**Kick-off: uncrewed litter-clearing vessel**

We are starting an uncrewed surface vessel with a crane and a grapple, to pick litter off the seabed. The buyers are marine institutes and port authorities that run clean-up trials with several robots at once. They have divers for this now, which is slow and risky. We plan five boats a year.

What it must do:
- Lift 250 kg from a depth of 100 m, and bring it up within 8 minutes.
- Grip objects up to 1 x 1 m in plan.
- Set the catch down with its middle at least 1.4 m beyond the boat's outermost edge, where a tender takes it. No litter stays aboard.
- Carry the empty grapple on board between sites.
- Heel no more than 7° in any lift that we permit, and not capsize when the grapple is snagged.
- Hold position over a find, and turn in its own length.
- Work 10 hours without refuelling.
- Serve two other robots: an inspection robot on 150 m of 8 mm tether, and a drone on 100 m of tether at 400 V DC. The drone lands on a 0.7 m square.

Limits: 8 m long and 4 m wide with the crane parked, and 2.5 t dry, for the harbour cranes and low-loaders that the buyers hire. It works in calm coastal salt water, in sun and rain. It needs the lights and horn of the collision regulations. People alongside, and the operator by radio, must be able to stop it.

This is a mid-priced product. Buyers will pay for safe lifting, but not for components that we develop ourselves when a proven one can be bought.

We are an ordinary workboat yard with joinery, laminating, plate, pipe and machine shops and a paint hall. Outside suppliers cover castings, forgings, plastics, rubber, hydraulics, electrical gear and galvanising.

---

**What sets the sizes**

The grapple comes to about 131 kg. With 250 kg of catch and the hanging line, the crane carries 390 kg, or 3.8 kN. The worse case is a snag, where the line pulls as hard as the hoist's brake holds. Slewing ring, luffing cylinder and pedestal bolts are checked at that pull.

**1. One wide hull, with the crane at the stern**

A catamaran within 4 m would be stiffer. But a generator 520 wide and 640 high would sit either off-centre in one hull or high on the bridge deck. In a single hull it stands low on the centreline, with the fuel tanks behind it. I accept the lower stiffness and answer it with beam: 3,580 mm over the collar.

A crane lifting over the side loses. With 250 kg abeam and the boom down, I estimate 20° of heel. So loads are lifted astern, where the boat is long.

**2. Water in the bow as the counterweight**

The load hangs about 5.2 m behind mid-hull, a moment of 0.39 x 5.2 = 2.0 t m. The bow forward of the last bulkhead holds 1,060 l about 2 m ahead of mid-hull, which is 2.1 t m. Solid ballast would add a tonne to the dry boat and break the 2.5 t limit. The tank is pressed full, so it has no free surface, and a switch in one of its two air pipes proves that before a lift.

**3. A plate hull for five boats a year**

A laminated hull needs a full mould for five boats. I use 5052-H32 plate: 4 mm for bottom and bilge, 3 mm for topsides, 8 mm for the keel, and frames every 500 mm. Each strake curves one way only, so it can be rolled. Frames stand astride the keel and locate the shell.

The collar is hollow HDPE with a 6 mm wall. An inflated tube could be punctured by sharp litter. Port sections turned over fit starboard, so four moulds make seven sections. Each is held at one station and slides in slots at the others as the sun lengthens it.

**4. A slewing crane, with its hoist on deck**

An A-frame would be simpler, but it swings only fore and aft, onto the centreline that the hoist needs. A slewing boom also lands the closed grapple on the side deck.

The hoist, with about 80 kg of drive and line, stands on deck, not on the turret, because height costs stability. The line runs up the slewing axis, so slewing hardly changes its length.

- *Reach:* with the boom at 30° the line hangs 2,238 mm behind the transom, 2,458 mm from the slewing axis.
- *Ring:* a slipping brake gives 7.7 x 2.46 + 1.2 for the boom = 20 kN m. The bought ring is rated 30 kN m.
- *Slewing:* a line at 4.5 kN, 11° aside, needs 4.5 x sin 11° x 2.46 = 2.1 kN m. The drive gives 2.4 kN m.
- *Luffing:* the rated load needs 9.7 kN m at 30°. An 80 mm cylinder at 160 bar pushes 80 kN on a 204 mm lever, or 16.4 kN m. A slipping brake raises it to about 177 bar. Gear friction and the brake's scatter can use up more than the 2% that a cylinder rated 180 would leave, so it is rated 250 bar, 1.4 times the 177. Its pins and lugs hold whatever it may take: at 250 bar it pushes 126 kN, which bends the 35 mm pins at 63 kN x 16.5 mm / 4,210 mm³, about 250 MPa, and presses on the two 12 mm lugs at 63 kN / (12 x 35 mm²) = 150 MPa, both under yield.
- *Pedestal bolts:* eight M16; with the boom astern the worst sees 20 kN m x 165 / (4 x (165² + 90²)) = 23 kN, abeam 20 kN m / (8 x 202) = 12 kN, and in between up to √(23² + 12²) = 26 kN. Even the softest A4 bolt, class 50, yields only at 33 kN.

Pedestal, turret and boom are S355. Seats for ring and motor are milled after welding, because weld distortion would otherwise set the gear centres.

**5. One line for lifting, power and data**

A separate cable would wind round the hoist line at depth. A 12 mm armoured umbilical does both jobs and breaks at 60 kN. Sheaves have a 250 mm pitch diameter, 21 times the line.

The motor gives 2.2 kW at 1,430 rpm through 100:1. The top layer needs 3.8 kN x 0.208 m = 0.8 kN m, and the drum has 1.32. Even on the bare barrel the line comes in at 14 m/min.

A driven level wind lays the line. The lead sheave slides 63 mm each way after it, which keeps the fleet angle under 2.3°.

**6. A snag must let go before the boat does**

The 12 N m brake holds 5.8 kN on the top layer and 7.7 kN on the barrel. With the grapple under water, an overload relay with its own battery frees the brake above 4.5 kN, and fires a line cutter at 15° of heel. I estimate 0.12 m of righting lever left at 4.5 kN and 11° of side lead.

**7. Four fingers that hold without power**

With shoulders at 30° and elbows fully in, the tips stand at about 330 mm radius, under a 1 m object. If only two fingers carry 250 kg, an elbow needs 1.23 kN x 0.44 m = 540 N m. Its 32 mm cylinder gives 12.9 kN, on a lever of at least 47 mm where the tine lies level, 600 N m. Check valves hold the grip; reliefs let a hooked finger open.

The finger joints turn on stainless pins, in phenolic laminate bushes with play for swelling. Eight thrusters steer the grapple, and foam floats lighten it.

**8. Holding station on a day's fuel**

Rudders do nothing at standstill. Two 4 kW pods turn ±90°, and a bow thruster pushes sideways.

Ten hours at 12 kW is 120 kWh, about 800 kg of batteries. A 12 kW diesel generator weighs 280 kg and burns about 40 l for it, out of 200 l. The computer slows the pods while hoist and grapple draw power.

**9. Cables, hoses and stopping**

Hoses and cables climb the hollow pedestal outside a fixed tube that guards the line, and wind slackly round it over ±135° of slew. Cylinder hoses bend about the foot pin, so luffing does not stretch them.

Two buttons on the aft wall, one on each side, a radio stop and a watchdog drop two contactors. From a tender alongside, the aft wall's buttons are out of reach, 1.4 m inside the collar's edge. So the side buttons stand on the coaming just above the collar, 0.23 m inside its edge. Their cables run forward through deckhouse and trunk, and back along the inside of the coaming, over its knees, so the deck needs no holes for them. Brakes set, and valves hold boom and fingers.

**Making**

- Hull, deck and houses: laser-cut plate, rolled or folded, welded.
- Crane: laser-cut and folded steel, welded, then milled and bored.
- Tubes and stays: sawn. Pins, bushes, sheaves: turned. Gears: turned and hobbed.
- Collar: rotationally moulded. Roof and sensor cover: thermoformed.
- Bought: generator, pods, thrusters, slewing ring, cylinders, motors, reducer, electronics but for the grapple's valve board, watertight hatches.

**Assembly and service**

1. Set frames on the keel, plate the hull, lay the decks, weld on the houses; paint.
2. Fit collar, bow thruster, pods and steering.
3. Lower in tanks, batteries, generator and panel.
4. Bolt down the winches, built on the bench.
5. Fit the pedestal, close the lids, then fit stays, ring, turret and boom.
6. Build the grapple apart and hang it on the line.

Manholes and wall hatches reach hull and machinery. The bow thruster slides out of its tunnel once its plug and two screws are out.

**Check against the brief**

Two needs are missed. Nothing but the computer keeps a loaded boom inside the load chart; the limiter for that has still to be worked out, and the model doesn't have it. And people alongside near the collar's ends can't reach a stop button.

| Target | Verdict |
|---|---|
| 250 kg from 100 m | the drives are rated for it, with 102 m of travel. Not shown: the strength of boom, turret and the aluminium foundation and casing, with their welds, at a snag's 20 kN m; to be worked out before release |
| 8 minutes | met: 7.3 at the slowest layer's speed |
| 1 x 1 m object | met for objects up to about 0.2 m thick; thicker ones to be tested |
| Catch 1.4 m out | met: 1.61 m past the collar with the boom at 30°; the near side of a 1 m object clears it by 1.1 m |
| Grapple aboard | met: 792 mm wide on a 906 mm side deck |
| Heel 7° | estimated 5.5° inside the load chart; to be tested. Missed: a limiter independent of the computer that keeps a loaded boom inside it |
| Snag | to be tested |
| Station, turning | to be tested |
| 10 hours | met: 40 l burnt of 200 l |
| Tethers, drone pad | met: 8 layers of 25 turns hold 166 m of 8 mm tether; the drone's station is bought for 100 m at 400 V DC; 910 x 960 mm pad for a 0.7 m square |
| 8 x 4 m | met: 6.85 x 3.58 m, over the bow winch's frame and the collar |
| 2.5 t dry | estimated 1,905 kg; a sum by pieces nears 2,190; to be weighed |
| Lights, horn | fitted; to be surveyed |
| Salt water, sun, rain | paint, stainless screws and anodes fitted; how long the anodes last and how hot the panel gets in the sun have still to be calculated |
| Stops | radio stop fitted; two buttons at the stern and one on each side, 0.23 m inside the collar's edge. Missed for people alongside near the collar's ends, which lie up to 4.1 m from the side button, beyond an arm's reach. Before release each side needs more buttons; how many is to be tested from a tender |
| Mid price | not costed |

Weak spots:
- Stability depends on the computer keeping to the load chart, and my figures are for still water. A loaded boom that strays abeam endangers the tender's crew, so before release a limiter independent of the computer must stop slewing and luffing at the chart's edge, and hoisting beyond it. Still to be worked out are its own sensors for load, slew and boom angle, how far a loaded boom runs on after the stop, and how it is brought back inside the chart.
- With the boom at 80° the line hangs only 548 mm behind the transom, while the fully opened grapple reaches about 1.16 m from its middle. The controller must stop it under the stern.
- A loaded grapple may never swing over the deck; the limiter must bar that too.

design.py (build123d, millimetres) builds the pieces and their assembly, and ends with product, the parts list, where each made piece names the folder of its shop programs. Part 1 of 6:

FILE: design.py
"""Uncrewed litter-clearing vessel with a slewing crane and a four-fingered grapple.

The boat's sizes are ship's lines: x forward from the transom, y to port, z up from the keel.
"""
from contextlib import contextmanager
from functools import cache
from math import asin, atan2, cos, degrees, dist, hypot, pi, radians, sin, tan

from build123d import *


# The port side mirrors the starboard side, and the beam is what keeps the boat upright under its crane
KEEL_Z = 6380  # the keel above the seabed
GAP = 0.1  # fitting play of a seam
SHEET, SKIN = 4, 3  # deck, frames and coaming; superstructure
RIM = 8  # rims that covers are screwed to
PAD, HOIST_PAD = 12, 20  # pads that machines are screwed to
BEND_R = 6
EDGE_BREAK = 0.3  # on the free edges of large flat plates; all other cut edges are dressed by hand with the seams, before paint

# Hull. A strake is rolled one way only: deadrise, thickness, offset and heading at the transom,
# then straights (length,) and arcs (radius, angle).
BOTTOM = (6, 4, 437, -6.15, [(3500,), (6450, 11), (50,), (2200, 30)])
BILGE = (33, 4, -187, -1.4, [(3040,), (6750, 16), (50,), (1250, 62)])
TOPSIDE = (72, 3, -1110, 0, [(3220,), (3450, 27.5), (50,), (1970, 50)])
BOTTOM_BUTT, SIDE_BUTTS, KEEL_BUTT = 2750, (2250, 4250), 2880
KEEL_T, KEEL_BAR, KEEL_WEB, KEEL_LEAD = 8, 24, 110, 80
FRAMES, FRAME_PITCH, FRAME_WEB = 11, 500, 80
BULKHEADS, ENGINE_ROOM, ENGINE_FRAMES, LIMBER_D = (2, 5, 9), (5, 9), (6, 7, 8), 24
KEEL_LIMBERS, STRUMS = (975, 2475, 4280, 4560), (910, 2410, 4200)  # at each room's lowest place
TRANSIT_D, TRANSIT_WALL, TRANSIT_L, TRANSIT_Z = 110, 5, 50, 790  # cable ways in the bulkheads
TRANSIT_Y, TRANSITS = 200, ((2, -1), (5, -1), (5, 1))  # bulkhead and side
TAB_L, TAB_H, TAB_PITCH, TAB_PLAY, GIRDER_TABS = 80, 2, 220, 0.5, (140, 360)  # they are welded through slots in the deck
DECK_Z, DECK_LIP, DECK_BUTT = 900, 8, 2920
DECK = DECK_Z + SHEET
HALF_BEAM, COAMING_TOP, COAMING_BUTT = 1470, 1384, 2900
KNEE = (200, 440)
# Freeing ports leave 0.25 m2 clear under the collar; forward, where the deck overhangs the hull, its edge is cut back at each
FREEING_PORT, FREEING_CUT, FREEING_X = (350, 45), 50, (250, 750, 1250, 1750, 2250, 2700, 3250)
FREEING_SHOULDER, FREEING_NOSE = (12, 22.5, 31.5, 40.5), (-30, 0, 30)  # degrees
SHOULDER_X, SHOULDER_R, SHOULDER_A = 3700, 2680, 45  # the bow in plan
NOSE_R = (HALF_BEAM - SHOULDER_R) / cos(radians(SHOULDER_A)) + SHOULDER_R
NOSE_X = SHOULDER_X + (SHOULDER_R - NOSE_R) * sin(radians(SHOULDER_A))
TUNNEL_X, TUNNEL_Z, TUNNEL_D, TUNNEL_WALL = 4740, 270, 160, 5
BED_Z, BED_Y, HATCH_SPAN = 300, 590, (2780, 4450)  # engine bed and the deck opening over it
# The bow, forward of the last bulkhead, is a ballast tank of 1060 l that is kept pressed full
WELL_X, WELL_Y, WELL_RIM = (4660, 4880), 130, 30  # its opening over the bow thruster
AIR_PIPE_AT, AIR_PIPE_D, DIP_AT, DIP_FOOT = (5300, 300), 50, (4855, -70), 90
SMALL_HATCH, LARGE_HATCH, HATCH_RIM = (400, 300), (600, 300), 25  # clear openings
MANHOLES, SERVICE_Z = [(750, 1010), (1750, 950), (4790, 690)], 1115  # in the side decks; in the walls behind the coaming
SERVICE_X = {"wing": 1560, "locker": 2310, "house": 3700}
LIFTING_EYE_Y, CLEAT_AFT, CLEAT_FORE = 1000, (250, 1280), (5150, 750)
DECK_WAY = (2300, 200)  # cable way in the deck
SIDE_STOP_AT = (2460, 1325)  # a stop button on each coaming, over the collar
EXHAUST, BILGE_OUTLET, OUTLET_Z = (45, 2850), (25, 2945), 810  # hose and station of the outlets in the port side
INTAKE, INTAKE_D, INTAKE_SCREWS = (3430, 440), 20, [(0, -68), (0, 68)]  # cooling and ballast water
FILLER_AT, FILLER_D, FILLER_L, FILLER_HOSE = (3200, 1230), 50, 85, 38  # in the deckhouse's sides, 400 over the tanks' necks
GIRDER_Y, GIRDER_DEPTH = 160, 240  # under the crane's posts

# Collar
COLLAR_R, COLLAR_FLAT, COLLAR_WALL, COLLAR_Z = 190, 130, 6, 1070
COLLAR_AFT, COLLAR_BUTT, COLLAR_GAP, COLLAR_EDGE = -630, 1650, 6, 16
COLLAR_BOLTS_AFT, COLLAR_BOLTS_MID, COLLAR_ROWS = range(110, 1600, 480), range(1750, 3600, 450), (-55, 55)
COLLAR_BOLTS_SHOULDER, COLLAR_BOLTS_NOSE = (4, 22.5, 41), (-34, 0, 34)  # degrees
COLLAR_SLIDE, SLIDER, INSERT_D, INSERT_FLANGE = 6, (14, 32, 4), 13, 1.5  # each way; a slider's neck, flange and its thickness

# Casing under the crane, and the winch hood
CASING_X, CASING_Y, CASING_TOP, CASING_CREASE = (160, 1260), 560, 1810, 1075
WING_FOOT, WING_Z = 1960, 1470
FOUNDATION_X, FOUNDATION_Y, FOUNDATION_T, WEB_Y = 440, 250, 20, 170
POST, POST_WALL, POST_X, POST_Y = 50, 5, 30, 140
HATCH_X, HATCH_Y, HATCH_LAP = (200, 1220), (290, 520), 30
HANDLE_AT, HANDLE = [(535, 495), (735, 495)], (120, 20, 30)  # on each hatch
HOOD_TOP, HOOD_SKIRT, HOOD_CHAMFER, HOOD_T = 1800, 1400, 130, 2
HOOD_SCREWS = [(1320, 1435), (1650, 1435), (1990, 1435)]

# Locker behind the deckhouse
LOCKER_X, LOCKER_Y, LOCKER_TOP, RIM_W = 2050, 575, 2020, 40
LOUVRE_X, LOUVRE_Z, LOUVRE_SLOTS = (2080, 2580), (1520, 1820), 7
LOUVRE_RIM, VANE_DEPTH, VANE_FLANGE = 36, 70, 2  # the mist eliminator behind it
LAMP_X, LAMP_Z, LAMP_SIZE = 2495, 1915, (380, 160, 40)
COVER_X, COVER_Y, COVER_H, COVER_R = (2280, 2695), 490, 180, 40

# Deckhouse
HOUSE_X, HOUSE_Y, HOUSE_TOP, KNUCKLE_Z, TUMBLEHOME, RAKE = (2700, 4610), 786, 2030, 1386, 8, 30
BROW_X = HOUSE_X[1] - (HOUSE_TOP - KNUCKLE_Z) * tan(radians(RAKE))
PANE = [(2740, 1370), (4105, 1370), (3875, 1785), (2740, 1975)]
PANE_T, PANE_LAP, PANE_BED, MULLION_X, MULLION_W, STRIP_T = 5, 20, 4, 3390, 70, 2
SCREEN_PANE = (540, 500, 700)  # half width, and its edges along the rake
ROOF_H, ROOF_SLOPE, ROOF_R, ROOF_FLANGE = 150, 2, 90, 35
FORMED_SHEET, ROOF_T, COVER_T = 6, 5.3, 4.1  # the sheet, and the walls that it thins to
CREEP_HOLE = {6: 11, 8: 13}  # for screws in plastic that grows in the sun
RAIL_D, RAIL_Y, RAIL_X, RAIL_H, RAIL_R = 20, 440, (2880, 4020), 80, 40

# Fore trunk and drone station
TRUNK_X, TRUNK_Y, TRUNK_TOP = 4960, 400, 1772
DOOR_X, DOOR_Z = (4625, 4940), (1240, 1590)
FOREDECK = COAMING_TOP + RIM
PLINTH_X, PLINTH_Y, PLINTH_TOP, PLINTH_T = (5040, 5430), 245, 1812, 6
STATION = (410, 340, 195)
PAD_Z, PAD_X, PAD_Y = 2190, (4970, 5880), 480
LEG_D, LEG_WALL, LEG_AFT, LEG_FORE, LEG_FOOT = 30, 3, (5010, 440), (5830, 290), 30

# Pods, steering and guards
POD_X, POD_Y, POD_Z, POD_D, POD_TOP, PROP_D, PROP_X = 310, 410, 255, 110, 395, 200, -190
VENT_PLATE, VENT_PLATE_X, VENT_PLATE_GAP = (210, 170, 5), -140, 10  # it keeps air from the propeller
STOCK_D, STOCK_PIPE, STOCK_TOP = 42, (42.4, 6), 1000  # it is ground from a pipe of this size and wall
STOCK_TUBE_D, STOCK_TUBE_WALL, STOCK_TUBE_Z, HOUSING_L = 60, 5, (425, 935), 70
STOCK_BUSH_D, STOCK_BUSH_L, STOCK_BUSH_FLANGE, SEAL, SEAL_Z = 52, 50, 17, (STOCK_D, 55, 7), 4.5
STEER_M, STEER_TEETH, STEER_FACE, STEER_HUB = 2, (26, 100), 20, 22
STEER_X = POD_X + STEER_M * sum(STEER_TEETH) / 2
STEER_TOP, STEER_T, STEER_SPAN, STEER_FEET, STEER_SHAFT = 1010, 5, 66, 112, 15
STEER_KEY, STOCK_KEY = (5, 2.3), (12, 2.2)  # DIN 6885, the stock's in its low form: width, and depth in the hub
KEYWAY_PLAY = {5: 0.07, 8: 0.09, 12: 0.1}  # DIN 6885 sliding fit, D10, by width: for hubs that go over a motor's own key
STOCK_KEY_H, STOCK_KEY_L, STOCK_KEYWAY, STOCK_SEAT = 6, 36, 3.9, 2  # the last two are blind depths in the stock's 5.8 wall
GUARD_T, GUARD_LOW, GUARD_BAR, GUARD_X = 10, 120, 28, (0, 50, 570, 620, 780)
GUARD_BOLTS = [(x, GUARD_LOW + GUARD_BAR / 2) for x in (14, 36, 584, 608)]
STRUT, STRUT_X, STRUT_Z, KEELSON_T = (40, 8), (25, 595), 157, 6  # flat bars from the guards' feet to the keel; a web over each fin
ANODE_CORE, FIN_ANODE, POD_ANODE, TANK_ANODE = 8, (640, 320), (115, -60), (4900, 140)
SONAR_X, SONAR = 330, (300, 150, 100)

# Crane
SLEW_X, PEDESTAL, PEDESTAL_T, PEDESTAL_TOP, PEDESTAL_WAY = 220, 340, 5, 2480, 230
PEDESTAL_Z, PEDESTAL_HOLE, PEDESTAL_HOLE_AT = CASING_TOP + FOUNDATION_T, 40, (105, 1990)
LINE_TUBE_D, LINE_TUBE_WALL, LINE_TUBE_Z = 110, 3, (1640, 2600)  # the line runs inside it, hoses and cables outside
RISER_X, RISER_Y = (170, 290), (74, 124)  # their two ways through the foundation
FLANGE_T, FLANGE_Y, HEAD_T = 15, 230, 20
PEDESTAL_BOLTS = [(SLEW_X + x, y) for x in (-165, -90, 90, 165) for y in (-202, 202)]
RING_D, RING_PITCH, RING_BOLTS = (250, 400), 325, (280, 370)  # geared slewing ring: bore and top land, track, bolts
RING_B, RING_INNER, RING_STEP, SEAT_DEPTH = 54, 42, 8, 3  # its heights, and the depth of its two machined seats
SLEW_M, SLEW_TEETH, SLEW_FACE = 5, (17, 84), 40
SLEW_PINION_X = -SLEW_M * sum(SLEW_TEETH) / 2
RING_Z = PEDESTAL_TOP + HEAD_T - SEAT_DEPTH
WHEEL_Z = RING_Z + RING_STEP
TURRET_Z, TURRET_T, TURRET_WAY = RING_Z + RING_B - SEAT_DEPTH, 20, 260
CHEEK_Y, CHEEK_T, TURRET_FRONT = 138, 8, 385
SHELF_Z, SHELF_X = 2920, (270, 600)
SHEAVE_PITCH, SHEAVE_D, SHEAVE_W, SHEAVE_HUB, ROPE_D = 250, 268, 44, 58, 12
THROAT_A, THROAT_R, THROAT_LIP = 80, 6.3, 3  # the groove's opening and radii
PIVOT = (SLEW_X - SHEAVE_PITCH / 2, 2760)
PIN_D, BUSH = 40, (44, 30, 52, 2)  # bush: outside, length, flange, flange's thickness
LUFF, LUFF_RANGE = 79, (30, 80)
BOOM_Y, BOOM_T, BOOM_END, BOOM_BELLY, BOOM_BACK, BOOM_HEEL = 120, 3, 2650, -200, (160, 98), 160
BOSS_D, BOSS_Y, DOUBLER_T, BOOM_LAND = 80, (100, 135), 5, 6
BOOM_SEAM, HEAD_SHEAVE = 780, (2500, -85)  # along and across the boom, from its pivot
RAM = (80, 45, 225, 560, 95, 35, 70, 40)  # bore, rod, stroke, closed, tube, pin, eye, eye's width
RAM_FOOT, RAM_HEAD = (-85, 2640), (690, -120)  # on the turret, and on the boom
STAY_D, STAY_WALL, STAY_EYE, LUG_T = 40, 3, 55, 10
STAY_FORK, STAY_LAP = 64, 60  # each eye is forked over its capped tube
LONG_STAY, SHORT_STAY = ((435, 2395), (1745, 1845)), ((435, 2085), (945, 1862))
BRACE_FOOT, BRACE_AT, BRACE_W = (1110, 1862), 290, 26
LEAD_SHEAVE, FLEET = (SLEW_X + SHEAVE_PITCH / 2, 1160), 63  # it slides so far each way along its pin
KEEPER_T, KEEPER_D, KEEPER_GAP, KEEPER_ANGLES = 12, 16, 4, (-110, -160)  # they keep a slack line in the sheaves

# Winches: centre, barrel, its wall, flange, coil, base, gear case, the flanges' thickness
DRUM_END, WINCH_T, WINCH_Y = 108, 12, (-184, 134)
HOIST = ((1440, 1243), 300, 10, 470, 428, DECK + HOIST_PAD, 170, 12)  # six layers
ROV = ((5730, 1715), 200, 5, 550, 330, FOREDECK, 120, 8)
DRUM_BEARING = (170, 215, 22)  # 61834, in a hub in the hoist drum's open end
HUB_BORE, HUB_D, HUB_FLANGE, HUB_T, HUB_BOLTS, HUB_HOLE = 200, 232, 268, 6, 250, 7
STUB_D, STUB_FLANGE, STUB_T, STUB_BOLTS, STUB_TUBE, STUB_BORE, STUB_END, BEARING_BOLTS = 40, 108, 12, 84, 45, 24, -340, 102
MOTOR_FLANGE, MOTOR_BOLTS = 250, 215  # IEC 100 B5
GEAR_FLANGE, GEAR_BOLTS = 184, 156
WIND_X, WIND_SIZE, WIND_CAR, WIND_ROLLER = 1130, (60, 330, 60), 60, 40  # level wind
FAIRLEAD, FAIRLEAD_D, FAIRLEAD_WALL = (6165, 1450), 80, 5

# Grapple, from the middle of its shoulders
SHOULDER, UPPER, LOWER, ELBOW_A = 320, 460, 440, 72
SHOULDER_RANGE, ELBOW_RANGE = (0, 70), (-45, 45)
LINK_T, FORK_GAP, FORK_T, DISC_R, FINGER_PIN = 20, 52, 8, 105, 20  # ribs and tines are the forks
JACK, JACK_FORK = (32, 20, 92, 269, 42, 16, 32, 51), (37, 21, 45)  # as RAM; the fork's width, gap and depth
SHOULDER_HORN, ELBOW_HORN = (78, 85), (64, 90)  # radius and angle
SHOULDER_JACK_FOOT, ELBOW_JACK_HEAD = (121, 253), (145, 58)
TINE_SPACERS, SPACER_D, SPACER_WALL = (150, 340), 15, 3
TIER_Z, TIER_T, TIER_X, CORNER_R, CORNER_W = (320, 530), 8, 400, 330, 130
THRUSTER_D, THRUSTER_L, THRUSTER_RISE, THRUSTER_Z = 160, 110, 92, (230, 690)
FLOAT_W, FLOAT_T, FLOATS, TAIL_AT = 440, 65, 4, (0, -150)
RIB_ROOT, PALM_Z, PALM_D, HOOP, HOOP_D = 95, -70, 400, (385, 50, 380), 16
CAN_X, CAN_D, CAN_WALL, CAN_L, CAP_D, CAP_T, CAP_SPIGOT = 185, 230, 5, 135, 264, 14, 14
LIFT_Z, LIFT_L, LIFT_POST_WALL, SOCKET_L = 290, 525, 10, 190
EYE_BASE, EYE_BORE, EYE_ROD = 16, 35, 14  # DIN 582 M16
CONDUIT_D, CONDUIT_WALL = 40, 3  # also the lifting post's diameter
BOARD, BOARD_T, BOARD_HOLES, STANDOFF = (110, 80), 1.6, (100, 70), 10

ALU = "aluminium 5052-H32"
BAR, STEEL, INOX, POM = "aluminium 6061-T6", "structural steel S355", "stainless steel 316", "acetal (POM)"
LAMINATE = "phenolic laminate"  # cotton fabric, marine bearing grade
PIN_STEEL = INOX  # strain-hardened bar, ASTM A276 condition S
YELLOW, BLACK, GREY, PALE = "#f9b800 paint", "#17171b paint", "#868b99 paint", "#f6e2bc paint"
ANODISED, BRONZED, DARK = "#3b3835 paint", "#8a7663 paint", "#202126 plastic"


# ---------------------------------------------------------------- ways to build a piece

PIECES = {}


def piece(name, **entry):
    def register(make):
        PIECES[name] = entry
        make = cache(make)
        make.piece = name
        return make
    return register


def made(name, material, finish, **more):
    return piece(name, folder=name.lower().replace(" ", "_"), material=material, finish=finish, **more)


def bought(name, sold_as, material, finish, grams, **more):
    return piece(name, bought=sold_as, material=material, finish=finish, grams=grams, **more)


def tapped(d, points, depth, plane=Plane.XY):
    """The threads of a bought unit, from a plane inward."""
    return [{"male": False, "d": d, "pitch": PITCH[d], "from": tuple(plane.from_local_coords((u, v, 0))),
             "to": tuple(plane.from_local_coords((u, v, -depth)))} for u, v in points]


def polar(r, angle, about=(0, 0)):
    return about[0] + r * cos(radians(angle)), about[1] + r * sin(radians(angle))


def circle_of(d, count, start=0, about=(0, 0)):
    return [polar(d / 2, start + 360 * k / count, about) for k in range(count)]


def spread(a, b, count):
    return [a + (b - a) * k / (count - 1) for k in range(count)]


def grid(us, vs):
    return [(u, v) for u in us for v in vs]


def both(size):
    return -size, size


def oblong(us, vs, r=0):
    return [(us[0], vs[0], r), (us[1], vs[0], r), (us[1], vs[1], r), (us[0], vs[1], r)]


def inset(span, by):
    return span[0] + by, span[1] - by


def mirrored(half):
    """A whole outline from the half with u > 0."""
    return half + [(-p[0], *p[1:]) for p in reversed(half) if p[0]]


def outline(points):
    """A face from its corners, (u, v) or (u, v, radius)."""
    with BuildSketch() as shape:
        Polygon(*[p[:2] for p in points], align=None)
        for u, v, r in (p for p in points if len(p) > 2 and p[2]):
            fillet(shape.vertices().sort_by_distance((u, v, 0))[0], r)
    face = shape.sketch.face()
    return face if face.normal_at().Z > 0 else -face


def shrunk(points, by):
    """The corners of an anticlockwise outline, moved inward."""
    moved = []
    for a, b, c in zip(points[-1:] + points, points, points[1:] + points[:1]):
        first, second = ((Vector(q[:2]) - Vector(p[:2])).normalized() for p, q in ((a, b), (b, c)))
        corner = Vector(b[:2]) + Vector(0, 0, 1).cross(first + second) * (by / (1 + first.dot(second)))
        moved.append((corner.X, corner.Y))
    return moved


def rounded(points, r):
    return [(*p[:2], r) for p in points]


FLAT, ACROSS, SIDE = Plane.XY, Plane.YZ, Plane.XZ
X, Y, Z = Vector(1, 0, 0), Vector(0, 1, 0), Vector(0, 0, 1)
HOME, OVER, AXLE = Pos(0, 0, 0), Rot(180, 0, 0), Rot(-90, 0, 0)


def plate(plane, t, rim, holes=(), windows=(), discs=()):
    """A flat plate; a SIDE plate lies evenly about y = 0. holes and discs are (diameter, centres)."""
    with BuildPart() as part:
        with BuildSketch(plane.offset(-t / 2) if plane is SIDE else plane):
            if rim:
                add(outline(rim) if isinstance(rim, list) else rim)
            for mode, rounds in ((Mode.ADD, discs), (Mode.SUBTRACT, holes)):
                for d, centres in rounds:
                    with Locations(*centres):
                        Circle(d / 2, mode=mode)
            for window in windows:
                add(outline(window), mode=Mode.SUBTRACT)
        extrude(amount=t)
    return part.part


def fold(path, t, r=BEND_R):
    """The section of a folded sheet whose outside runs anticlockwise along path."""
    line = [Vector(p) for p in path]
    ways = [(b - a).normalized() for a, b in zip(line, line[1:])]
    outside, inside = [], []
    for p, first, second in zip(line, ways[:1] + ways, ways + ways[-1:]):
        turn = first.cross(second).Z
        q = p + Vector(0, 0, 1).cross(first + second) * (t / (1 + first.dot(second)))
        outside.append((p.X, p.Y, (r + t * (turn > 0)) * (abs(turn) > 1e-6)))
        inside.append((q.X, q.Y, (r + t * (turn < 0)) * (abs(turn) > 1e-6)))
    return outline(outside + inside[::-1])


def drills(plane, d, points, depth):
    """Holes that go in from a plane, to be subtracted."""
    with BuildPart() as holes:
        with BuildSketch(plane):
            with Locations(*points):
                Circle(d / 2)
        extrude(amount=-depth)
    return holes.part


def turned(profile):
    """A round piece from its half section, (radius, z)."""
    with BuildPart() as part:
        with BuildSketch(Plane.XZ):
            add(outline(profile))
        revolve(axis=Axis.Z)
    return part.part


def sleeve(bore, d, z0, z1, edge=0):
    """A length of tube, or with an edge a turned bush."""
    r = d / 2
    outside = [(r - edge, z0), (r, z0 + edge), (r, z1 - edge), (r - edge, z1)] if edge else [(r, z0), (r, z1)]
    return turned([(bore / 2, z0), *outside, (bore / 2, z1)])


def block(xs, ys, zs, r=0):
    with BuildPart() as part:
        with BuildSketch(Plane.XY.offset(zs[0])):
            add(outline(oblong(xs, ys, r)))
        extrude(amount=zs[1] - zs[0])
    return part.part


BACKLASH = 0.08  # of the module


def gear_face(m, teeth):
    """Involute teeth of 20 degrees, the first on +x."""
    pitch, tip, root = m * teeth / 2, m * (teeth / 2 + 1), m * (teeth / 2 - 1.25)
    base = pitch * cos(radians(20))
    involute = lambda r: (a := atan2(max(r * r - base * base, 0) ** 0.5, base)) and tan(a) - a
    half = lambda r: degrees((pi / 2 - BACKLASH) / teeth + involute(pitch) - involute(r))
    radii = spread(max(root, base), tip, 3)
    with BuildSketch() as face:
        with BuildLine():
            for k in range(teeth):
                at, after = 360 * k / teeth, 360 * (k + 1) / teeth
                rising, falling = ([polar(r, at + side * half(r)) for r in radii] for side in (-1, 1))
                ThreePointArc(*rising)
                Line(rising[-1], falling[-1])
                ThreePointArc(*falling)
                floor = [polar(root, at + half(root)), polar(root, after - half(root))]
                Polyline(*([falling[0], *floor, polar(base, after - half(base))] if base > root else floor))
        make_face()
        if base > root:
            fillet([v for v in face.vertices() if hypot(v.X, v.Y) < root + 0.01], min(0.56 * m, 0.8 * (base - root)))
    return face.sketch


# ---------------------------------------------------------------- standard fasteners, stainless A4
# Screws without a lock nut go in with threadlocker, which also parts them from the aluminium

PITCH = {3: 0.5, 4: 0.7, 5: 0.8, 6: 1, 8: 1.25, 10: 1.5, 12: 1.75, 16: 2, 20: 2.5}
CLEAR = {3: 3.4, 4: 4.5, 5: 5.5, 6: 6.6, 8: 9, 10: 11, 12: 13.5, 16: 17.5}
SOCKET_HEADS = {3: (5.5, 2.5), 4: (7, 3), 5: (8.5, 4), 6: (10, 5), 8: (13, 6), 10: (16, 8), 12: (18, 10)}
HEXAGONS = {6: (10, 4, 5.2, 7), 8: (13, 5.3, 6.8, 9.2), 12: (18, 7.5, 10.8, 14.4), 16: (24, 10, 14.8, 19.6)}
BUTTON_HEADS = {6: (10.5, 3.3, 4)}
WIDE_WASHERS = {6: (1.6, 18), 8: (2, 24), 16: (3, 50)}
GROMMET = 3  # its wall and its lips
CLINCH_HOLE, BUSH_PRESS = 8.7, 0.08
CIRCLIPS = {  # DIN 471: groove, thickness, width, lug's height, plier hole, gap
    16: (15.2, 1, 2.2, 3.7, 1.7, 3.3), 20: (19, 1.2, 2.6, 4, 2, 3.6), 35: (33, 1.5, 3.9, 5.6, 2.5, 5), 40: (37.5, 1.75, 4.4, 6, 2.5, 5.6)}


@cache
def socket_screw(d, length):
    @piece(f"Socket screw M{d}x{length}", bought=f"ISO4762 M{d}x{length}", finish="stainless steel", material=INOX)
    def make():
        head, key = SOCKET_HEADS[d]
        with BuildPart() as screw:
            add(turned([(0, -length), (d / 2, -length), (d / 2, 0), (head / 2, 0), (head / 2, d), (0, d)]))
            with BuildSketch(Plane.XY.offset(d)):
                RegularPolygon(key / 2, 6, major_radius=False)
            extrude(amount=-0.55 * d, mode=Mode.SUBTRACT)
        return screw.part
    return make


@cache
def button_screw(d, length):
    @piece(f"Button screw M{d}x{length}", bought=f"ISO7380 M{d}x{length}", finish="stainless steel", material=INOX)
    def make():
        head, high, key = BUTTON_HEADS[d]
        with BuildPart() as screw:
            add(turned([(0, -length), (d / 2, -length), (d / 2, 0), (head / 2, 0), (head / 2, high / 3), (key * 0.62, high), (0, high)]))
            with BuildSketch(Plane.XY.offset(high)):
                RegularPolygon(key / 2, 6, major_radius=False)
            extrude(amount=-0.6 * high, mode=Mode.SUBTRACT)
        return screw.part
    return make


@cache
def bolt(d, length):
    @piece(f"Bolt M{d}x{length}", bought=f"ISO4017 M{d}x{length}", finish="stainless steel", material=INOX)
    def make():
        with BuildPart() as screw:
            with BuildSketch():
                RegularPolygon(HEXAGONS[d][0] / 2, 6, major_radius=False)
            extrude(amount=HEXAGONS[d][1])
            add(sleeve(0, d, -length, 0))
        return screw.part
    return make


@cache
def lock_nut(d):
    @piece(f"Lock nut M{d}", bought=f"ISO7040 M{d}", finish="stainless steel", material=INOX)
    def make():
        flats, _, high, overall = HEXAGONS[d]
        with BuildPart() as nut:
            with BuildSketch():
                RegularPolygon(flats / 2, 6, major_radius=False)
            extrude(amount=high)
            add(sleeve(0, 0.9 * flats, high, overall))
            Hole(d / 2)
        return nut.part
    return make


@piece("Clinch nut", bought="CLINCH M6", finish="stainless steel", material=INOX)
def make_clinch_nut():
    return turned([(3, -0.9), (CLINCH_HOLE / 2, -0.9), (CLINCH_HOLE / 2, 0), (5.5, 0), (5.5, 4), (3, 4)])


@bought("Bonded seal", "bonded seal M8, 8.7 x 14 x 1, nitrile, 400 bar", INOX, "stainless steel", 0.55)
def make_bonded_seal():
    return sleeve(8.7, 14, 0, 1)


@piece("Cable gland", bought="GLAND M16", finish="black plastic")
def make_cable_gland():
    with BuildPart() as gland:
        with BuildSketch():
            RegularPolygon(9.5, 6, major_radius=False)
        extrude(amount=3.5)
        add(turned([(0, -8), (8, -8), (8, 0), (7.6, 0), (7.6, 5.5), (10.6, 5.5), (10.6, 20), (7.6, 25), (0, 25)]))
        Hole(5.1)
    return gland.part


@cache
def wide_washer(d):
    t, outside = WIDE_WASHERS[d]

    @bought(f"Wide washer M{d}", f"large washer ISO7093 M{d}, {outside} x {t:g}, stainless", INOX, "stainless steel",
            round(outside ** 2 * t / 180))
    def make():
        return sleeve(d + (0.4 if d < 10 else 1), outside, 0, t)
    return make


@cache
def grommet(hole, t):
    bore, r, rim = hole / 2 - GROMMET, hole / 2, hole / 2 + GROMMET

    @bought(f"Grommet {hole}x{t}", f"rubber grommet for a {hole} mm hole, {hole} x {2 * bore:g}, {t} mm panel", "rubber EPDM",
            "black rubber", round(hole * (t + 8) / 60))
    def make():
        return turned([(bore, -t - GROMMET), (r, -t - GROMMET), (r + 1.5, -t), (r, -t), (r, 0), (rim, 0), (rim, GROMMET, 2),
                       (bore, GROMMET)])
    return make


@cache
def set_screw(d, length):
    @piece(f"Set screw M{d}x{length}", bought=f"ISO4026 M{d}x{length}", finish="stainless steel", material=INOX)
    def make():
        with BuildPart() as screw:
            add(sleeve(0, d, -length, 0, 0.1 * d))
            with BuildSketch():
                RegularPolygon(d / 4, 6, major_radius=False)
            extrude(amount=-d / 2, mode=Mode.SUBTRACT)
        return screw.part
    return make


@cache
def circlip(d):
    groove, t, wide, lug, hole, gap = CIRCLIPS[d]

    @piece(f"Circlip {d}", bought=f"shaft circlip DIN 471 {d} x {t}, groove {groove} x {t + 0.1:g}", finish="stainless steel",
           material="stainless spring steel 301", flexible=True)
    def make():
        inner, across = groove / 2, gap / 2 + hole
        with BuildPart() as ring:
            with BuildSketch() as flat:
                with Locations((0, 0.2 * wide)):
                    Circle(inner + 0.8 * wide)
                with Locations(*grid(both(across), [-0.6 * inner])):
                    Rectangle(2 * hole, inner + lug, align=(Align.CENTER, Align.MAX))
                Circle(inner + lug, mode=Mode.INTERSECT)
                Circle(inner, mode=Mode.SUBTRACT)
                Rectangle(gap, inner + 2 * lug, align=(Align.CENTER, Align.MAX), mode=Mode.SUBTRACT)
                fillet(flat.vertices(), 0.15 * wide)
                with Locations(*grid(both(across), [-((inner + lug - hole) ** 2 - across ** 2) ** 0.5])):
                    Circle(hole / 2, mode=Mode.SUBTRACT)
            extrude(amount=t)
        return ring.part
    return make


PIN_PLAY, PIN_PRESS, PIN_HEAD, PIN_TAIL, KEEPER_RIM, HOLE_PLAY = 0.05, 0.04, 5, 5, 15, 0.3
CLIP_PLAY, FORK_PLAY = 2, 0.5  # under a circlip: for plates, welds and paint; on a machined fork


def headed_pin(d, grip, seat=0, rim=4.5, play=CLIP_PLAY):
    """The head bears on z = 0, over a press seat; the circlip's groove begins beyond the grip and its play."""
    groove, t = CIRCLIPS[d][:2]
    r, head, start = (d - PIN_PLAY) / 2, d / 2 + rim, -grip - play
    stop, tight = start - t - 0.1, (d + PIN_PRESS) / 2
    neck = [(r, -seat), (tight, 0.5 - seat), (tight, 0)] if seat else [(r, 0)]
    return turned([(0, stop - PIN_TAIL), (r - 1, stop - PIN_TAIL), (r, stop - PIN_TAIL + 1), (r, stop), (groove / 2, stop),
                   (groove / 2, start),
                   (r, start), *neck, (head, 0), (head, PIN_HEAD - 1), (head - 1, PIN_HEAD), (0, PIN_HEAD)])


def keeper(d, at=(0, 0)):
    """Where the screw stands that keeps a large pin from turning."""
    return at[0] + d / 2 + 8, at[1]


def kept_pin(d, grip):
    with BuildPart() as pin:
        add(headed_pin(d, grip, rim=KEEPER_RIM))
        add(drills(Plane.XY.offset(PIN_HEAD), CLEAR[6], [keeper(d)], PIN_HEAD), mode=Mode.SUBTRACT)
    return pin.part


# ---------------------------------------------------------------- the hull's lines

def spans(strake):
    """Each straight and arc of a strake's inner face: girth, x, offset and heading at its start, length, radius."""
    s, x, w, heading = 0, 0, strake[2], radians(strake[3])
    for span in strake[4]:
        radius, length = (span[0], span[0] * radians(span[1])) if len(span) > 1 else (0, span[0])
        yield s, x, w, heading, length, radius
        if radius:
            end = heading + length / radius
            x, w, heading = x + radius * (sin(end) - sin(heading)), w - radius * (cos(end) - cos(heading)), end
        else:
            x, w = x + length * cos(heading), w + length * sin(heading)
        s += length


def offset_at(strake, x):
    """A strake's offset and heading at a station."""
    runs = list(spans(strake))
    _, x0, w, heading, _, radius = max((run for run in runs if run[1] <= x), default=runs[0])
    if not radius:
        return w + (x - x0) * tan(heading), heading
    end = asin(sin(heading) + (x - x0) / radius)
    return w - radius * (cos(end) - cos(heading)), end


def trace(strake, x, inward=0):
    """Where a strake cuts a station, as a y + b z = c."""
    rise = radians(strake[0])
    return -sin(rise), cos(rise), offset_at(strake, x)[0] + inward


def meet(first, second):
    det = first[0] * second[1] - first[1] * second[0]
    return (first[2] * second[1] - first[1] * second[2]) / det, (first[0] * second[2] - first[2] * second[0]) / det


KEEL_FACE, DECK_FACE = (1, 0, KEEL_T / 2), (0, 1, DECK_Z)


def station_where(passes, x0=4000, x1=5830):
    for _ in range(40):
        x0, x1 = (x0, x) if passes(x := (x0 + x1) / 2) else (x, x1)
    return x0


def chine_end(lower, upper):
    return station_where(lambda x: meet(trace(lower, x), trace(upper, x))[0] < KEEL_T / 2)


def strake_frame(strake):
    """The direction of a strake's rulings, and of its offsets."""
    rise = radians(strake[0])
    return Vector(0, cos(rise), sin(rise)), Vector(0, -sin(rise), cos(rise))


def strake_edges(strake, x):
    """Lower and upper edge of a strake at a station, along its ruling."""
    below, above = {BOTTOM[0]: (None, BILGE), BILGE[0]: (BOTTOM, TOPSIDE), TOPSIDE[0]: (BILGE, None)}[strake[0]]
    own, ruling = trace(strake, x), strake_frame(strake)[0]
    along = lambda other: Vector(0, *meet(own, other)).dot(ruling)
    low = along(trace(below, x) if below and x <= chine_end(below, strake) else KEEL_FACE)
    return low + GAP / 2, along(trace(above, x) if above else DECK_FACE) - GAP / 2


def strake_tip(strake):
    return station_where(lambda x: (e := strake_edges(strake, x))[1] - e[0] < 8)


def strake_normal(strake, x):
    heading = offset_at(strake, x)[1]
    return Vector(-sin(heading), 0, 0) + strake_frame(strake)[1] * cos(heading)


def pierce(strake, centre, axis, d):
    """The hole, cut square to the plate, that a slanting tube passes through."""
    point = Vector(centre)
    for _ in range(8):
        point += Vector(axis) * ((offset_at(strake, point.X)[0] - point.dot(strake_frame(strake)[1])) / Vector(axis).dot(strake_frame(strake)[1]))
    normal = strake_normal(strake, point.X)
    square = abs(normal.dot(Vector(axis)))
    slant = strake[1] * (1 - square ** 2) ** 0.5 / square
    middle = point - Vector(axis) * (strake[1] / 2 / normal.dot(Vector(axis)))
    with BuildPart() as hole:
        with BuildSketch(Plane(middle, Vector(axis) - normal * normal.dot(Vector(axis)), normal)):
            Ellipse(d / 2 / square + slant / 2 + GAP, d / 2 + GAP)
        extrude(amount=15, both=True)
    return hole.part


@cache
def shell_plate(index, x0, x1=None):
    """A port plate of the bottom, bilge or topside, between two butts or on to the stem."""
    strake = (BOTTOM, BILGE, TOPSIDE)[index]
    ruling, across = strake_frame(strake)
    start = x0 + GAP / 2 - (0 if x0 else strake[1] * sin(radians(strake[3])))
    stops = [start, x1 - GAP / 2] if x1 else [start, *([chine_end((BOTTOM, BILGE)[index - 1], strake)] if index else []),
                                              strake_tip(strake)]
    if strake is TOPSIDE and not x1:  # it tapers as it bends, and is lofted half a frame's pitch at a time
        stops[1:1] = range(x0 + FRAME_PITCH // 2, int(stops[1]), FRAME_PITCH // 2)

    def section(x):
        root, outward = Vector(x, 0, 0) + across * offset_at(strake, x)[0], strake_normal(strake, x) * -strake[1]
        low, high = (root + ruling * t for t in strake_edges(strake, x))
        return Face(Wire.make_polygon([low, high, high + outward, low + outward]))

    with BuildPart() as shell:
        for a, b in zip(stops, stops[1:]):
            loft([section(x) for x in spread(a, b, max(5, round((b - a) / (60 if x1 else 55 * cos(offset_at(strake, b)[1])))))])
        if strake is BOTTOM and x0 < POD_X:
            add(pierce(strake, (POD_X, POD_Y, 0), (0, 0, 1), STOCK_TUBE_D), mode=Mode.SUBTRACT)
        if strake is BILGE and not x1:
            add(pierce(strake, (TUNNEL_X, 0, TUNNEL_Z), (0, 1, 0), TUNNEL_D), mode=Mode.SUBTRACT)
    return shell.part


def starboard(make):
    with BuildPart() as part:
        mirror(make(), about=Plane.XZ)
    return part.part


@made("Bottom aft port", ALU, BLACK)
def make_bottom_aft_port():
    return shell_plate(0, 0, BOTTOM_BUTT)


@made("Bottom aft starboard", ALU, BLACK)
def make_bottom_aft_starboard():
    return starboard(make_bottom_aft_port)


INTAKE_SEAT = Plane((INTAKE[0], *meet(trace(BOTTOM, INTAKE[0]), (1, 0, INTAKE[1]))), Y.cross(strake_normal(BOTTOM, INTAKE[0])),
                    strake_normal(BOTTOM, INTAKE[0]))


@made("Bottom fore port", ALU, BLACK)
def make_bottom_fore_port():
    with BuildPart() as bottom:
        add(shell_plate(0, BOTTOM_BUTT))
        add(drills(INTAKE_SEAT.offset(1), INTAKE_D, [(0, 0)], 2 * BOTTOM[1]), mode=Mode.SUBTRACT)
    return bottom.part


@made("Bottom fore starboard", ALU, BLACK)
def make_bottom_fore_starboard():
    return starboard(lambda: shell_plate(0, BOTTOM_BUTT))


@made("Bilge aft port", ALU, BLACK)
def make_bilge_aft_port():
    return shell_plate(1, 0, SIDE_BUTTS[0])


@made("Bilge aft starboard", ALU, BLACK)
def make_bilge_aft_starboard():
    return starboard(make_bilge_aft_port)


@made("Bilge mid port", ALU, BLACK)
def make_bilge_mid_port():
    return shell_plate(1, *SIDE_BUTTS)


@made("Bilge mid starboard", ALU, BLACK)
def make_bilge_mid_starboard():
    return starboard(make_bilge_mid_port)


@made("Bilge fore port", ALU, BLACK)
def make_bilge_fore_port():
    return shell_plate(1, SIDE_BUTTS[1])


@made("Bilge fore starboard", ALU, BLACK)
def make_bilge_fore_starboard():
    return starboard(make_bilge_fore_port)


@made("Topside aft port", ALU, YELLOW)
def make_topside_aft_port():
    return shell_plate(2, 0, SIDE_BUTTS[0])


@made("Topside aft starboard", ALU, YELLOW)
def make_topside_aft_starboard():
    return starboard(make_topside_aft_port)


def outlet_seat(outlet):
    """A plane on the topside's outer face that looks outboard."""
    x, out = outlet[1], -strake_normal(TOPSIDE, outlet[1])
    return Plane((x, *meet(trace(TOPSIDE, x, -TOPSIDE[1]), (0, 1, OUTLET_Z))), X, out)


@made("Topside mid port", ALU, YELLOW)
def make_topside_mid_port():
    with BuildPart() as topside:
        add(shell_plate(2, *SIDE_BUTTS))
        for outlet in (EXHAUST, BILGE_OUTLET):
            add(drills(outlet_seat(outlet).offset(1), outlet[0] + 4, [(0, 0)], 2 * TOPSIDE[1]), mode=Mode.SUBTRACT)
    return topside.part


@made("Topside mid starboard", ALU, YELLOW)
def make_topside_mid_starboard():
    return starboard(lambda: shell_plate(2, *SIDE_BUTTS))


@made("Topside fore port", ALU, YELLOW)
def make_topside_fore_port():
    return shell_plate(2, SIDE_BUTTS[1])


@made("Topside fore starboard", ALU, YELLOW)
def make_topside_fore_starboard():
    return starboard(make_topside_fore_port)


def keel_line(x):
    """Height at which the shell meets the keel."""
    return max(meet(trace(strake, x), KEEL_FACE)[1] for strake in (BOTTOM, BILGE, TOPSIDE))


def keel_top(x):
    return keel_line(x + KEEL_LEAD) + KEEL_WEB


def keel_plate(stations, head=()):
    def bar(x):
        slope = atan2(keel_line(x + 20) - keel_line(x - 20), 40)
        return x + KEEL_BAR * sin(slope) * (x > KEEL_BUTT + 1), keel_line(x) - KEEL_BAR * cos(slope)

    under, over = [bar(x) for x in stations], [(x, keel_top(x)) for x in stations if keel_top(min(x, 5700)) < DECK_Z - 60]
    with BuildPart() as keel:
        with BuildSketch(SIDE.offset(-KEEL_T / 2)):
            with BuildLine():
                Spline(*under)
                Polyline(under[-1], *head, over[-1])
                Spline(*over)
                Line(over[0], under[0])
            make_face()
            with Locations(*[(x, keel_line(x) + LIMBER_D / 2 + 4) for x in KEEL_LIMBERS]):
                Circle(LIMBER_D / 2, mode=Mode.SUBTRACT)
            with Locations(TANK_ANODE):
                Circle(4, mode=Mode.SUBTRACT)
        extrude(amount=KEEL_T)
    return keel.part


@made("Keel aft", ALU, BLACK)
def make_keel_aft():
    return keel_plate(spread(0, KEEL_BUTT, 3))


@made("Keel fore", ALU, BLACK)
def make_keel_fore():
    stem = strake_tip(TOPSIDE)
    return keel_plate([*spread(KEEL_BUTT, 4800, 9), *spread(4900, stem - 20, 10)], [(stem + KEEL_BAR, DECK_Z), (stem - 110, DECK_Z)])


def half_station(x, inward):
    """Keel, chines and deck edge of the room inside the shell, for a plate that stands at x."""
    lines = [max((trace(strake, at, inward) for at in (x, x + SHEET)), key=lambda line: line[2]) for strake in (BOTTOM, BILGE, TOPSIDE)]
    lines.append((0, 1, DECK_Z - (inward if inward > GAP else 0)))
    while meet(lines[0], lines[1])[0] < 20:
        lines.pop(0)
    return [meet(a, b) for a, b in zip([(1, 0, KEEL_T / 2 + GAP)] + lines, lines)]


def frame_tabs(number):
    """The middles of a frame's tabs, on one side."""
    inner = BED_Y + 20 if number in ENGINE_FRAMES else 0
    edge = half_station(number * FRAME_PITCH, GAP)[-1][0]
    return [y for y in range(TAB_PITCH // 2, HALF_BEAM, TAB_PITCH) if inner + TAB_L < y < edge - TAB_L]


def tabbed(middles):
    """An edge under the deck, from its far end back toward 0."""
    return [(u + way * TAB_L / 2, DECK_Z + rise) for u in middles[::-1] for way, rise in ((1, 0), (1, TAB_H), (-1, TAB_H), (-1, 0))]


def frame(number):
    """Frames stand astride the keel; the bulkheads are closed but for their cable ways"""
    x = number * FRAME_PITCH
    top = max(keel_top(x), keel_top(x + SHEET)) + GAP
    half = [(KEEL_T / 2 + GAP, top), *half_station(x, GAP), *tabbed(frame_tabs(number))]
    if number in BULKHEADS:
        return plate(ACROSS, SHEET, mirrored(half), [(TRANSIT_D + 2 * GAP, [(side * TRANSIT_Y, TRANSIT_Z)]) for n, side in TRANSITS if n == number])
    limbers = [(LIMBER_D, grid(both(LIMBER_D + 4), [keel_line(x) + LIMBER_D * (2 if number == FRAMES else 1.25)]))]
    if number > BULKHEADS[-1]:  # the tank's air passes under the deck
        limbers.append((LIMBER_D, grid(both(TAB_PITCH), [DECK_Z - LIMBER_D])))
    if number == FRAMES:
        return plate(ACROSS, SHEET, mirrored(half), [*limbers, (TRANSIT_D, [(0, TRANSIT_Z)])])
    if number in ENGINE_FRAMES:
        return plate(ACROSS, SHEET, mirrored(half + [(BED_Y + 20, DECK_Z), (BED_Y + 20, BED_Z, 10)]),
                     [*limbers, (320, grid(both(BED_Y + 240), [DECK_Z - 250])), (180, grid(both(BED_Y + 550), [DECK_Z - 170]))])
    floor, room = top + 50, half_station(x, FRAME_WEB)
    sides = [p for p in room if p[1] > floor + 30]
    y0, z0, y1, z1 = *room[-len(sides) - 1], *sides[0]
    window = [(y0 + (y1 - y0) * (floor - z0) / (z1 - z0), floor), *sides]
    return plate(ACROSS, SHEET, mirrored(half), limbers, [rounded(mirrored(window), 15)])


@made("Crane girder", ALU, GREY)
def make_crane_girder():
    return plate(SIDE, RIM, [(0, DECK_Z - GIRDER_DEPTH), (POST_X + POST, DECK_Z - FRAME_WEB, 100), (FRAME_PITCH, DECK_Z - FRAME_WEB),
                             (FRAME_PITCH, DECK_Z), *tabbed(GIRDER_TABS), (0, DECK_Z)])


def outlet_thread(outlet, male, z0, z1):
    return [{"male": male, "d": outlet[0] + 3, "pitch": 2, "from": (0, 0, z0), "to": (0, 0, z1)}]


def skin_fitting(outlet):
    """Its flange lies on z = 0, with a rubber flap before the mouth"""
    r = outlet[0] / 2
    with BuildPart() as fitting:
        add(turned([(r - 3, -70), (r, -70), (r, -30), (r + 1.5, -30), (r + 1.5, 0), (r + 17, 0), (r + 17, 5, 3), (r - 3, 5)]))
        add(sleeve(0, 2 * r + 6, 7, 9))
        add(block(both(8), (-r - 8, -r), (4, 9)))
    return fitting.part


def back_nut(outlet):
    with BuildPart() as nut:
        with BuildSketch():
            RegularPolygon(outlet[0] / 2 + 9, 6, major_radius=False)
            Circle((outlet[0] + 3) / 2, mode=Mode.SUBTRACT)
        extrude(amount=14)
    return nut.part


@bought("Exhaust outlet", "wet exhaust skin fitting for 45 mm hose, with non-return flap", "PA6-GF30", DARK, 190,
        threads=outlet_thread(EXHAUST, True, 0, -30))
def make_exhaust_outlet():
    return skin_fitting(EXHAUST)


@bought("Exhaust outlet nut", "back nut M48 x 2", "PA6-GF30", DARK, 32, threads=outlet_thread(EXHAUST, False, 0, 14))
def make_exhaust_outlet_nut():
    return back_nut(EXHAUST)


@bought("Bilge outlet", "skin fitting for 25 mm hose, with non-return flap", "PA6-GF30", DARK, 80,
        threads=outlet_thread(BILGE_OUTLET, True, 0, -30))
def make_bilge_outlet():
    return skin_fitting(BILGE_OUTLET)


@bought("Bilge outlet nut", "back nut M28 x 2", "PA6-GF30", DARK, 19, threads=outlet_thread(BILGE_OUTLET, False, 0, 14))
def make_bilge_outlet_nut():
    return back_nut(BILGE_OUTLET)


@made("Intake pad", ALU, GREY)
def make_intake_pad():  # its screw holes are blind
    with BuildPart() as pad:
        add(plate(FLAT, HOIST_PAD, oblong(both(32), both(84), 15), [(INTAKE_D, [(0, 0)])]))
        add(drills(Plane.XY.offset(HOIST_PAD), 8, INTAKE_SCREWS, 16), mode=Mode.SUBTRACT)
    return pad.part

@bought("Deck filler", "weld-on deck filler with a tail for 38 mm fuel hose, vented, with sealed cap", "aluminium", YELLOW, 280)
def make_deck_filler():
    r, tail = FILLER_D / 2, FILLER_HOSE / 2
    return turned([(0, 0), (tail - 3, 0), (tail - 3, -FILLER_L), (tail, -FILLER_L), (tail, -30), (r, -24), (r, 0), (r + 15, 0), (r + 15, 5),
                   (r, 5), (r, 9, 3), (0, 9)])


AIR_PIPE_H = 150


@bought("Air pipe", "weld-on tank air pipe 50 mm with float valve and level switch 24 V", "aluminium", YELLOW, 450)
def make_air_pipe():
    r = AIR_PIPE_D / 2
    return turned([(r - 4, -SHEET), (r, -SHEET), (r, 0), (r + 15, 0), (r + 15, 5), (r, 5), (r, AIR_PIPE_H - 60), (r + 15, AIR_PIPE_H - 60),
                   (r + 15, AIR_PIPE_H, 12), (0, AIR_PIPE_H), (0, AIR_PIPE_H - 50), (r - 4, AIR_PIPE_H - 50)])


def opening(size, at=(0, 0), grown=0):
    return oblong(*([middle + way * (side / 2 + grown) for way in (-1, 1)] for middle, side in zip(at, size)), 35 + grown)


HATCH_FRAME_T = 5


def hatch_frame(size):
    return plate(FLAT, HATCH_FRAME_T, opening(size, grown=HATCH_RIM), windows=[opening(size)])


def hatch_lid(size):
    """With the handles of its two dogs"""
    top = HATCH_FRAME_T + SHEET
    with BuildPart() as lid:
        add(plate(FLAT.offset(HATCH_FRAME_T), SHEET, opening(size, grown=HATCH_RIM - 10)))
        for u in both(size[0] / 2 - 40):
            add(block((u - 9, u + 9), both(40), (top, top + 14), 8))
    return lid.part


SMALL_HATCH_NAME, LARGE_HATCH_NAME = (f"watertight weld-in hatch {w} x {h}, lift-out lid with gasket and two dogs" for w, h in (SMALL_HATCH, LARGE_HATCH))


@bought("Small hatch frame", SMALL_HATCH_NAME, "aluminium", YELLOW, 500)
def make_small_hatch_frame():
    return hatch_frame(SMALL_HATCH)


@bought("Small hatch lid", SMALL_HATCH_NAME, "aluminium", YELLOW, 1700)
def make_small_hatch_lid():
    return hatch_lid(SMALL_HATCH)


@bought("Large hatch frame", LARGE_HATCH_NAME, "aluminium", YELLOW, 630)
def make_large_hatch_frame():
    return hatch_frame(LARGE_HATCH)


@bought("Large hatch lid", LARGE_HATCH_NAME, "aluminium", YELLOW, 2400)
def make_large_hatch_lid():
    return hatch_lid(LARGE_HATCH)


@made("Lifting eye", ALU, YELLOW)
def make_lifting_eye():  # four stand over the bulkheads; they also take the tow and the grapple's lashings
    return plate(SIDE, PAD, [(-90, 0), (90, 0), (90, 12), (0, 140, 45), (-90, 12)], [(40, [(0, 58)])])


@bought("Cleat", "weld-on horn cleat 200 mm", "aluminium", YELLOW, 260)
def make_cleat():
    with BuildPart() as cleat:
        add(plate(SIDE, 20, mirrored([(45, 0), (35, 24, 6), (100, 28, 5), (100, 40, 5)]), windows=[oblong(both(18), (6, 22), 6)]))
    return cleat.part


@bought("Anode", "disc anode 100 x 22, aluminium-indium, steel core", "aluminium", "aluminium", 450)
def make_anode():
    return turned([(CLEAR[8] / 2, 0), (50, 0), (46, 22, 6), (11, 22), (11, ANODE_CORE), (CLEAR[8] / 2, ANODE_CORE)])


@made("Transit sleeve", BAR, GREY)
def make_transit_sleeve():  # packed with sealant once the cables are in
    return sleeve(TRANSIT_D - 2 * TRANSIT_WALL, TRANSIT_D, *both(TRANSIT_L / 2))


@made("Transom", ALU, YELLOW)
def make_transom():
    half = half_station(-SHEET, -10)
    return plate(ACROSS, SHEET, mirrored([(0, half[0][1]), *half[1:]]))


@made("Frame 1", ALU, GREY)
def make_frame_1():
    return frame(1)


@made("Bulkhead 2", ALU, GREY)
def make_bulkhead_2():
    return frame(2)


@made("Frame 3", ALU, GREY)
def make_frame_3():
    return frame(3)


@made("Frame 4", ALU, GREY)
def make_frame_4():
    return frame(4)


@made("Bulkhead 5", ALU, GREY)
def make_bulkhead_5():
    return frame(5)


@made("Frame 6", ALU, GREY)
def make_frame_6():
    return frame(6)


@made("Frame 7", ALU, GREY)
def make_frame_7():
    return frame(7)


@made("Frame 8", ALU, GREY)
def make_frame_8():
    return frame(8)


@made("Bulkhead 9", ALU, GREY)
def make_bulkhead_9():
    return frame(9)


@made("Frame 10", ALU, GREY)
def make_frame_10():
    return frame(10)


@made("Frame 11", ALU, GREY)
def make_frame_11():
    return frame(11)


def plan(out, x0, x1=None):
    """The port half of the deck's plan, so far outside the coaming, from x0 to x1 or to the nose."""
    shoulder, nose = (SHOULDER_X, HALF_BEAM - SHOULDER_R), (NOSE_X, 0)
    with BuildSketch() as half:
        with BuildLine():
            Polyline((NOSE_X + NOSE_R + out, 0), (-100, 0), (-100, HALF_BEAM + out), (SHOULDER_X, HALF_BEAM + out))
            CenterArc(shoulder, SHOULDER_R + out, 90 - SHOULDER_A, SHOULDER_A)
            CenterArc(nose, NOSE_R + out, 0, 90 - SHOULDER_A)
        make_face()
        add(outline(oblong((x0, x1 or 2 * NOSE_X), (0, 2 * HALF_BEAM))), mode=Mode.INTERSECT)
    return half.sketch


ENGINE_HATCH = oblong(HATCH_SPAN, both(BED_Y + 15), 20)


def deck_openings(x0, x1):
    """The engine hatch, the manholes, and the slots for the tabs of the frames."""
    slots = [oblong((x - TAB_PLAY, x + SHEET + TAB_PLAY), (y - TAB_L / 2 - TAB_PLAY, y + TAB_L / 2 + TAB_PLAY))
             for number in range(1, FRAMES + 1) if x0 < (x := number * FRAME_PITCH) < x1 for y in frame_tabs(number)]
    return [ENGINE_HATCH, *(opening(SMALL_HATCH[::-1], at) for at in MANHOLES if x0 < at[0] < x1), *slots]


@made("Deck aft", ALU, YELLOW)
def make_deck_aft():
    slots = [oblong(inset((x, x), -TAB_L / 2 - TAB_PLAY), inset((GIRDER_Y, GIRDER_Y), -RIM / 2 - TAB_PLAY)) for x in GIRDER_TABS]
    return plate(FLAT, SHEET, plan(DECK_LIP, -SHEET - DECK_LIP, DECK_BUTT),
                 [(STOCK_TUBE_D + 2 * GAP, [(POD_X, POD_Y)]), (TRANSIT_D + 2 * GAP, [DECK_WAY])], deck_openings(0, DECK_BUTT) + slots)


WELL = oblong(WELL_X, both(WELL_Y), 20)
WELL_COVER = oblong(inset(WELL_X, -WELL_RIM), both(WELL_Y + WELL_RIM), 15)
WELL_SCREWS = [p for p in grid(spread(*inset(WELL_X, -WELL_RIM / 2), 3), spread(*both(WELL_Y + WELL_RIM / 2), 3)) if p != (sum(WELL_X) / 2, 0)]
WELL_GASKET, WELL_GLAND = 2, (TUNNEL_X, 0)
WELL_TOP = DECK + PAD + WELL_GASKET + RIM


def bow_port(centre, radius, angle):
    """A freeing port in the curved coaming, in plan."""
    a, b = (angle + degrees(side / radius) for side in both(FREEING_PORT[0] / 2))
    inner, outer = radius - FREEING_CUT, radius + FREEING_CUT
    return [(*polar(inner, a, centre), 10), polar(outer, a, centre), polar(outer, b, centre), (*polar(inner, b, centre), 10)]


SHOULDER_PORTS = [bow_port((SHOULDER_X, HALF_BEAM - SHOULDER_R), SHOULDER_R, 90 - angle) for angle in FREEING_SHOULDER]
NOSE_PORTS = [bow_port((NOSE_X, 0), NOSE_R, angle) for angle in FREEING_NOSE]
SIDE_PORTS = [inset((x, x), -FREEING_PORT[0] / 2) for x in FREEING_X]


@made("Deck fore", ALU, YELLOW)
def make_deck_fore():
    return plate(FLAT, SHEET, plan(DECK_LIP, DECK_BUTT), [(AIR_PIPE_D + 2 * GAP, [AIR_PIPE_AT])],
                 [*deck_openings(DECK_BUTT, 2 * NOSE_X), WELL, *SHOULDER_PORTS, *NOSE_PORTS[1:]])


@made("Well rim", ALU, YELLOW)
def make_well_rim():
    return plate(FLAT, PAD, WELL_COVER, [(6, WELL_SCREWS)], [WELL])


@made("Well gasket", "rubber EPDM", "black rubber")
def make_well_gasket():
    return plate(FLAT, WELL_GASKET, WELL_COVER, [(CLEAR[6], WELL_SCREWS)], [WELL])


@made("Well lid", ALU, YELLOW)
def make_well_lid():
    return plate(FLAT, RIM, WELL_COVER, [(CLEAR[6], WELL_SCREWS), (16, [WELL_GLAND]), (24, [DIP_AT])])


@bought("Dip pipe", "tank dip pipe 20 mm with hose tail, M24 x 1.5, face seal", "PVC", "grey plastic", 170,
        threads=[{"male": True, "d": 24, "pitch": 1.5, "from": (0, 0, 0), "to": (0, 0, -12)}])
def make_dip_pipe():
    with BuildPart() as pipe:
        with BuildSketch():
            RegularPolygon(16, 6, major_radius=False)
        extrude(amount=8)
        add(turned([(0, DIP_FOOT - WELL_TOP), (10, DIP_FOOT - WELL_TOP), (10, -12), (12, -12), (12, 0), (9.5, 0), (9.5, 40), (0, 40)]))
        Hole(8)
    return pipe.part


COAMING_H, BOLT_Z = COAMING_TOP - DECK, COLLAR_Z - DECK


def radial(centre, radius, angle, z=0):
    """A plane on the coaming's outer face that looks outboard."""
    return Plane((*polar(radius, angle, centre), z), (0, 0, 1), (*polar(1, angle), 0))


def straight_seats(stations, z=0):
    return [radial((x, 0), HALF_BEAM, 90, z + row) for x, row in grid(stations, COLLAR_ROWS)]


def shoulder_seats(z=0):
    centre = SHOULDER_X, HALF_BEAM - SHOULDER_R
    return [radial(centre, SHOULDER_R, 90 - a, z + row) for a, row in grid(COLLAR_BOLTS_SHOULDER, COLLAR_ROWS)]


def nose_seats(z=0):
    return [radial((NOSE_X, 0), NOSE_R, a, z + row) for a, row in grid(COLLAR_BOLTS_NOSE, COLLAR_ROWS)]


def collar_holes(seats):
    """A section is held at its middle station; at the others it slides in slots as it grows in the sun."""
    middle = (len(seats) // 2 - 1) // 2
    with BuildPart() as holes:
        for k, seat in enumerate(seats):
            with BuildSketch(seat.offset(1)):
                if k // 2 == middle:
                    Circle((SLIDER[0] + HOLE_PLAY) / 2)
                else:
                    SlotCenterToCenter(2 * COLLAR_SLIDE, SLIDER[0] + HOLE_PLAY, rotation=90)
            extrude(amount=-2 * SHEET)
    return holes.part


@made("Coaming aft", ALU, YELLOW)
def make_coaming_aft():
    with BuildPart() as coaming:
        add(plate(SIDE, SHEET, [(0, DECK), (COAMING_BUTT, DECK), (COAMING_BUTT, COAMING_TOP), (0, COAMING_TOP, 40)],
                  [(CLEAR[5], around([SIDE_STOP_AT], STOP_SCREWS)), (14, [SIDE_STOP_AT])],
                  windows=[oblong(xs, inset((DECK, DECK), -FREEING_PORT[1]), 15) for xs in SIDE_PORTS[:-1]]))
        for stations in (COLLAR_BOLTS_AFT, COLLAR_BOLTS_MID):
            with Locations((0, SHEET / 2 - HALF_BEAM, 0)):
                add(collar_holes(straight_seats(stations, COLLAR_Z)), mode=Mode.SUBTRACT)
    return coaming.part


@made("Coaming knee", ALU, YELLOW)
def make_coaming_knee():  # one over each frame, with x inboard
    foot, high = KNEE
    return plate(SIDE, SHEET, [(15, 0), (foot, 0), (foot, 15), (60, 140, 200), (25, high, 10), (0, high), (0, 15)])


@made("Coaming fore port", ALU, YELLOW)
def make_coaming_fore_port():
    centre = SHOULDER_X, HALF_BEAM - SHOULDER_R
    with BuildPart() as coaming:
        with BuildSketch():
            with BuildLine():
                outer, inner = (CenterArc(centre, SHOULDER_R - t, 90 - SHOULDER_A, SHOULDER_A) for t in (0, SHEET))
                Polyline(outer @ 1, (COAMING_BUTT, HALF_BEAM), (COAMING_BUTT, HALF_BEAM - SHEET), inner @ 1)
                Line(outer @ 0, inner @ 0)
            make_face()
        extrude(amount=COAMING_H, dir=(0, 0, 1))
        for seats in (straight_seats(COLLAR_BOLTS_MID, BOLT_Z), shoulder_seats(BOLT_Z)):
            add(collar_holes(seats), mode=Mode.SUBTRACT)
        for port in (oblong(SIDE_PORTS[-1], inset((HALF_BEAM, HALF_BEAM), -FREEING_CUT)), *SHOULDER_PORTS):
            add(plate(FLAT, FREEING_PORT[1], port), mode=Mode.SUBTRACT)
    return coaming.part
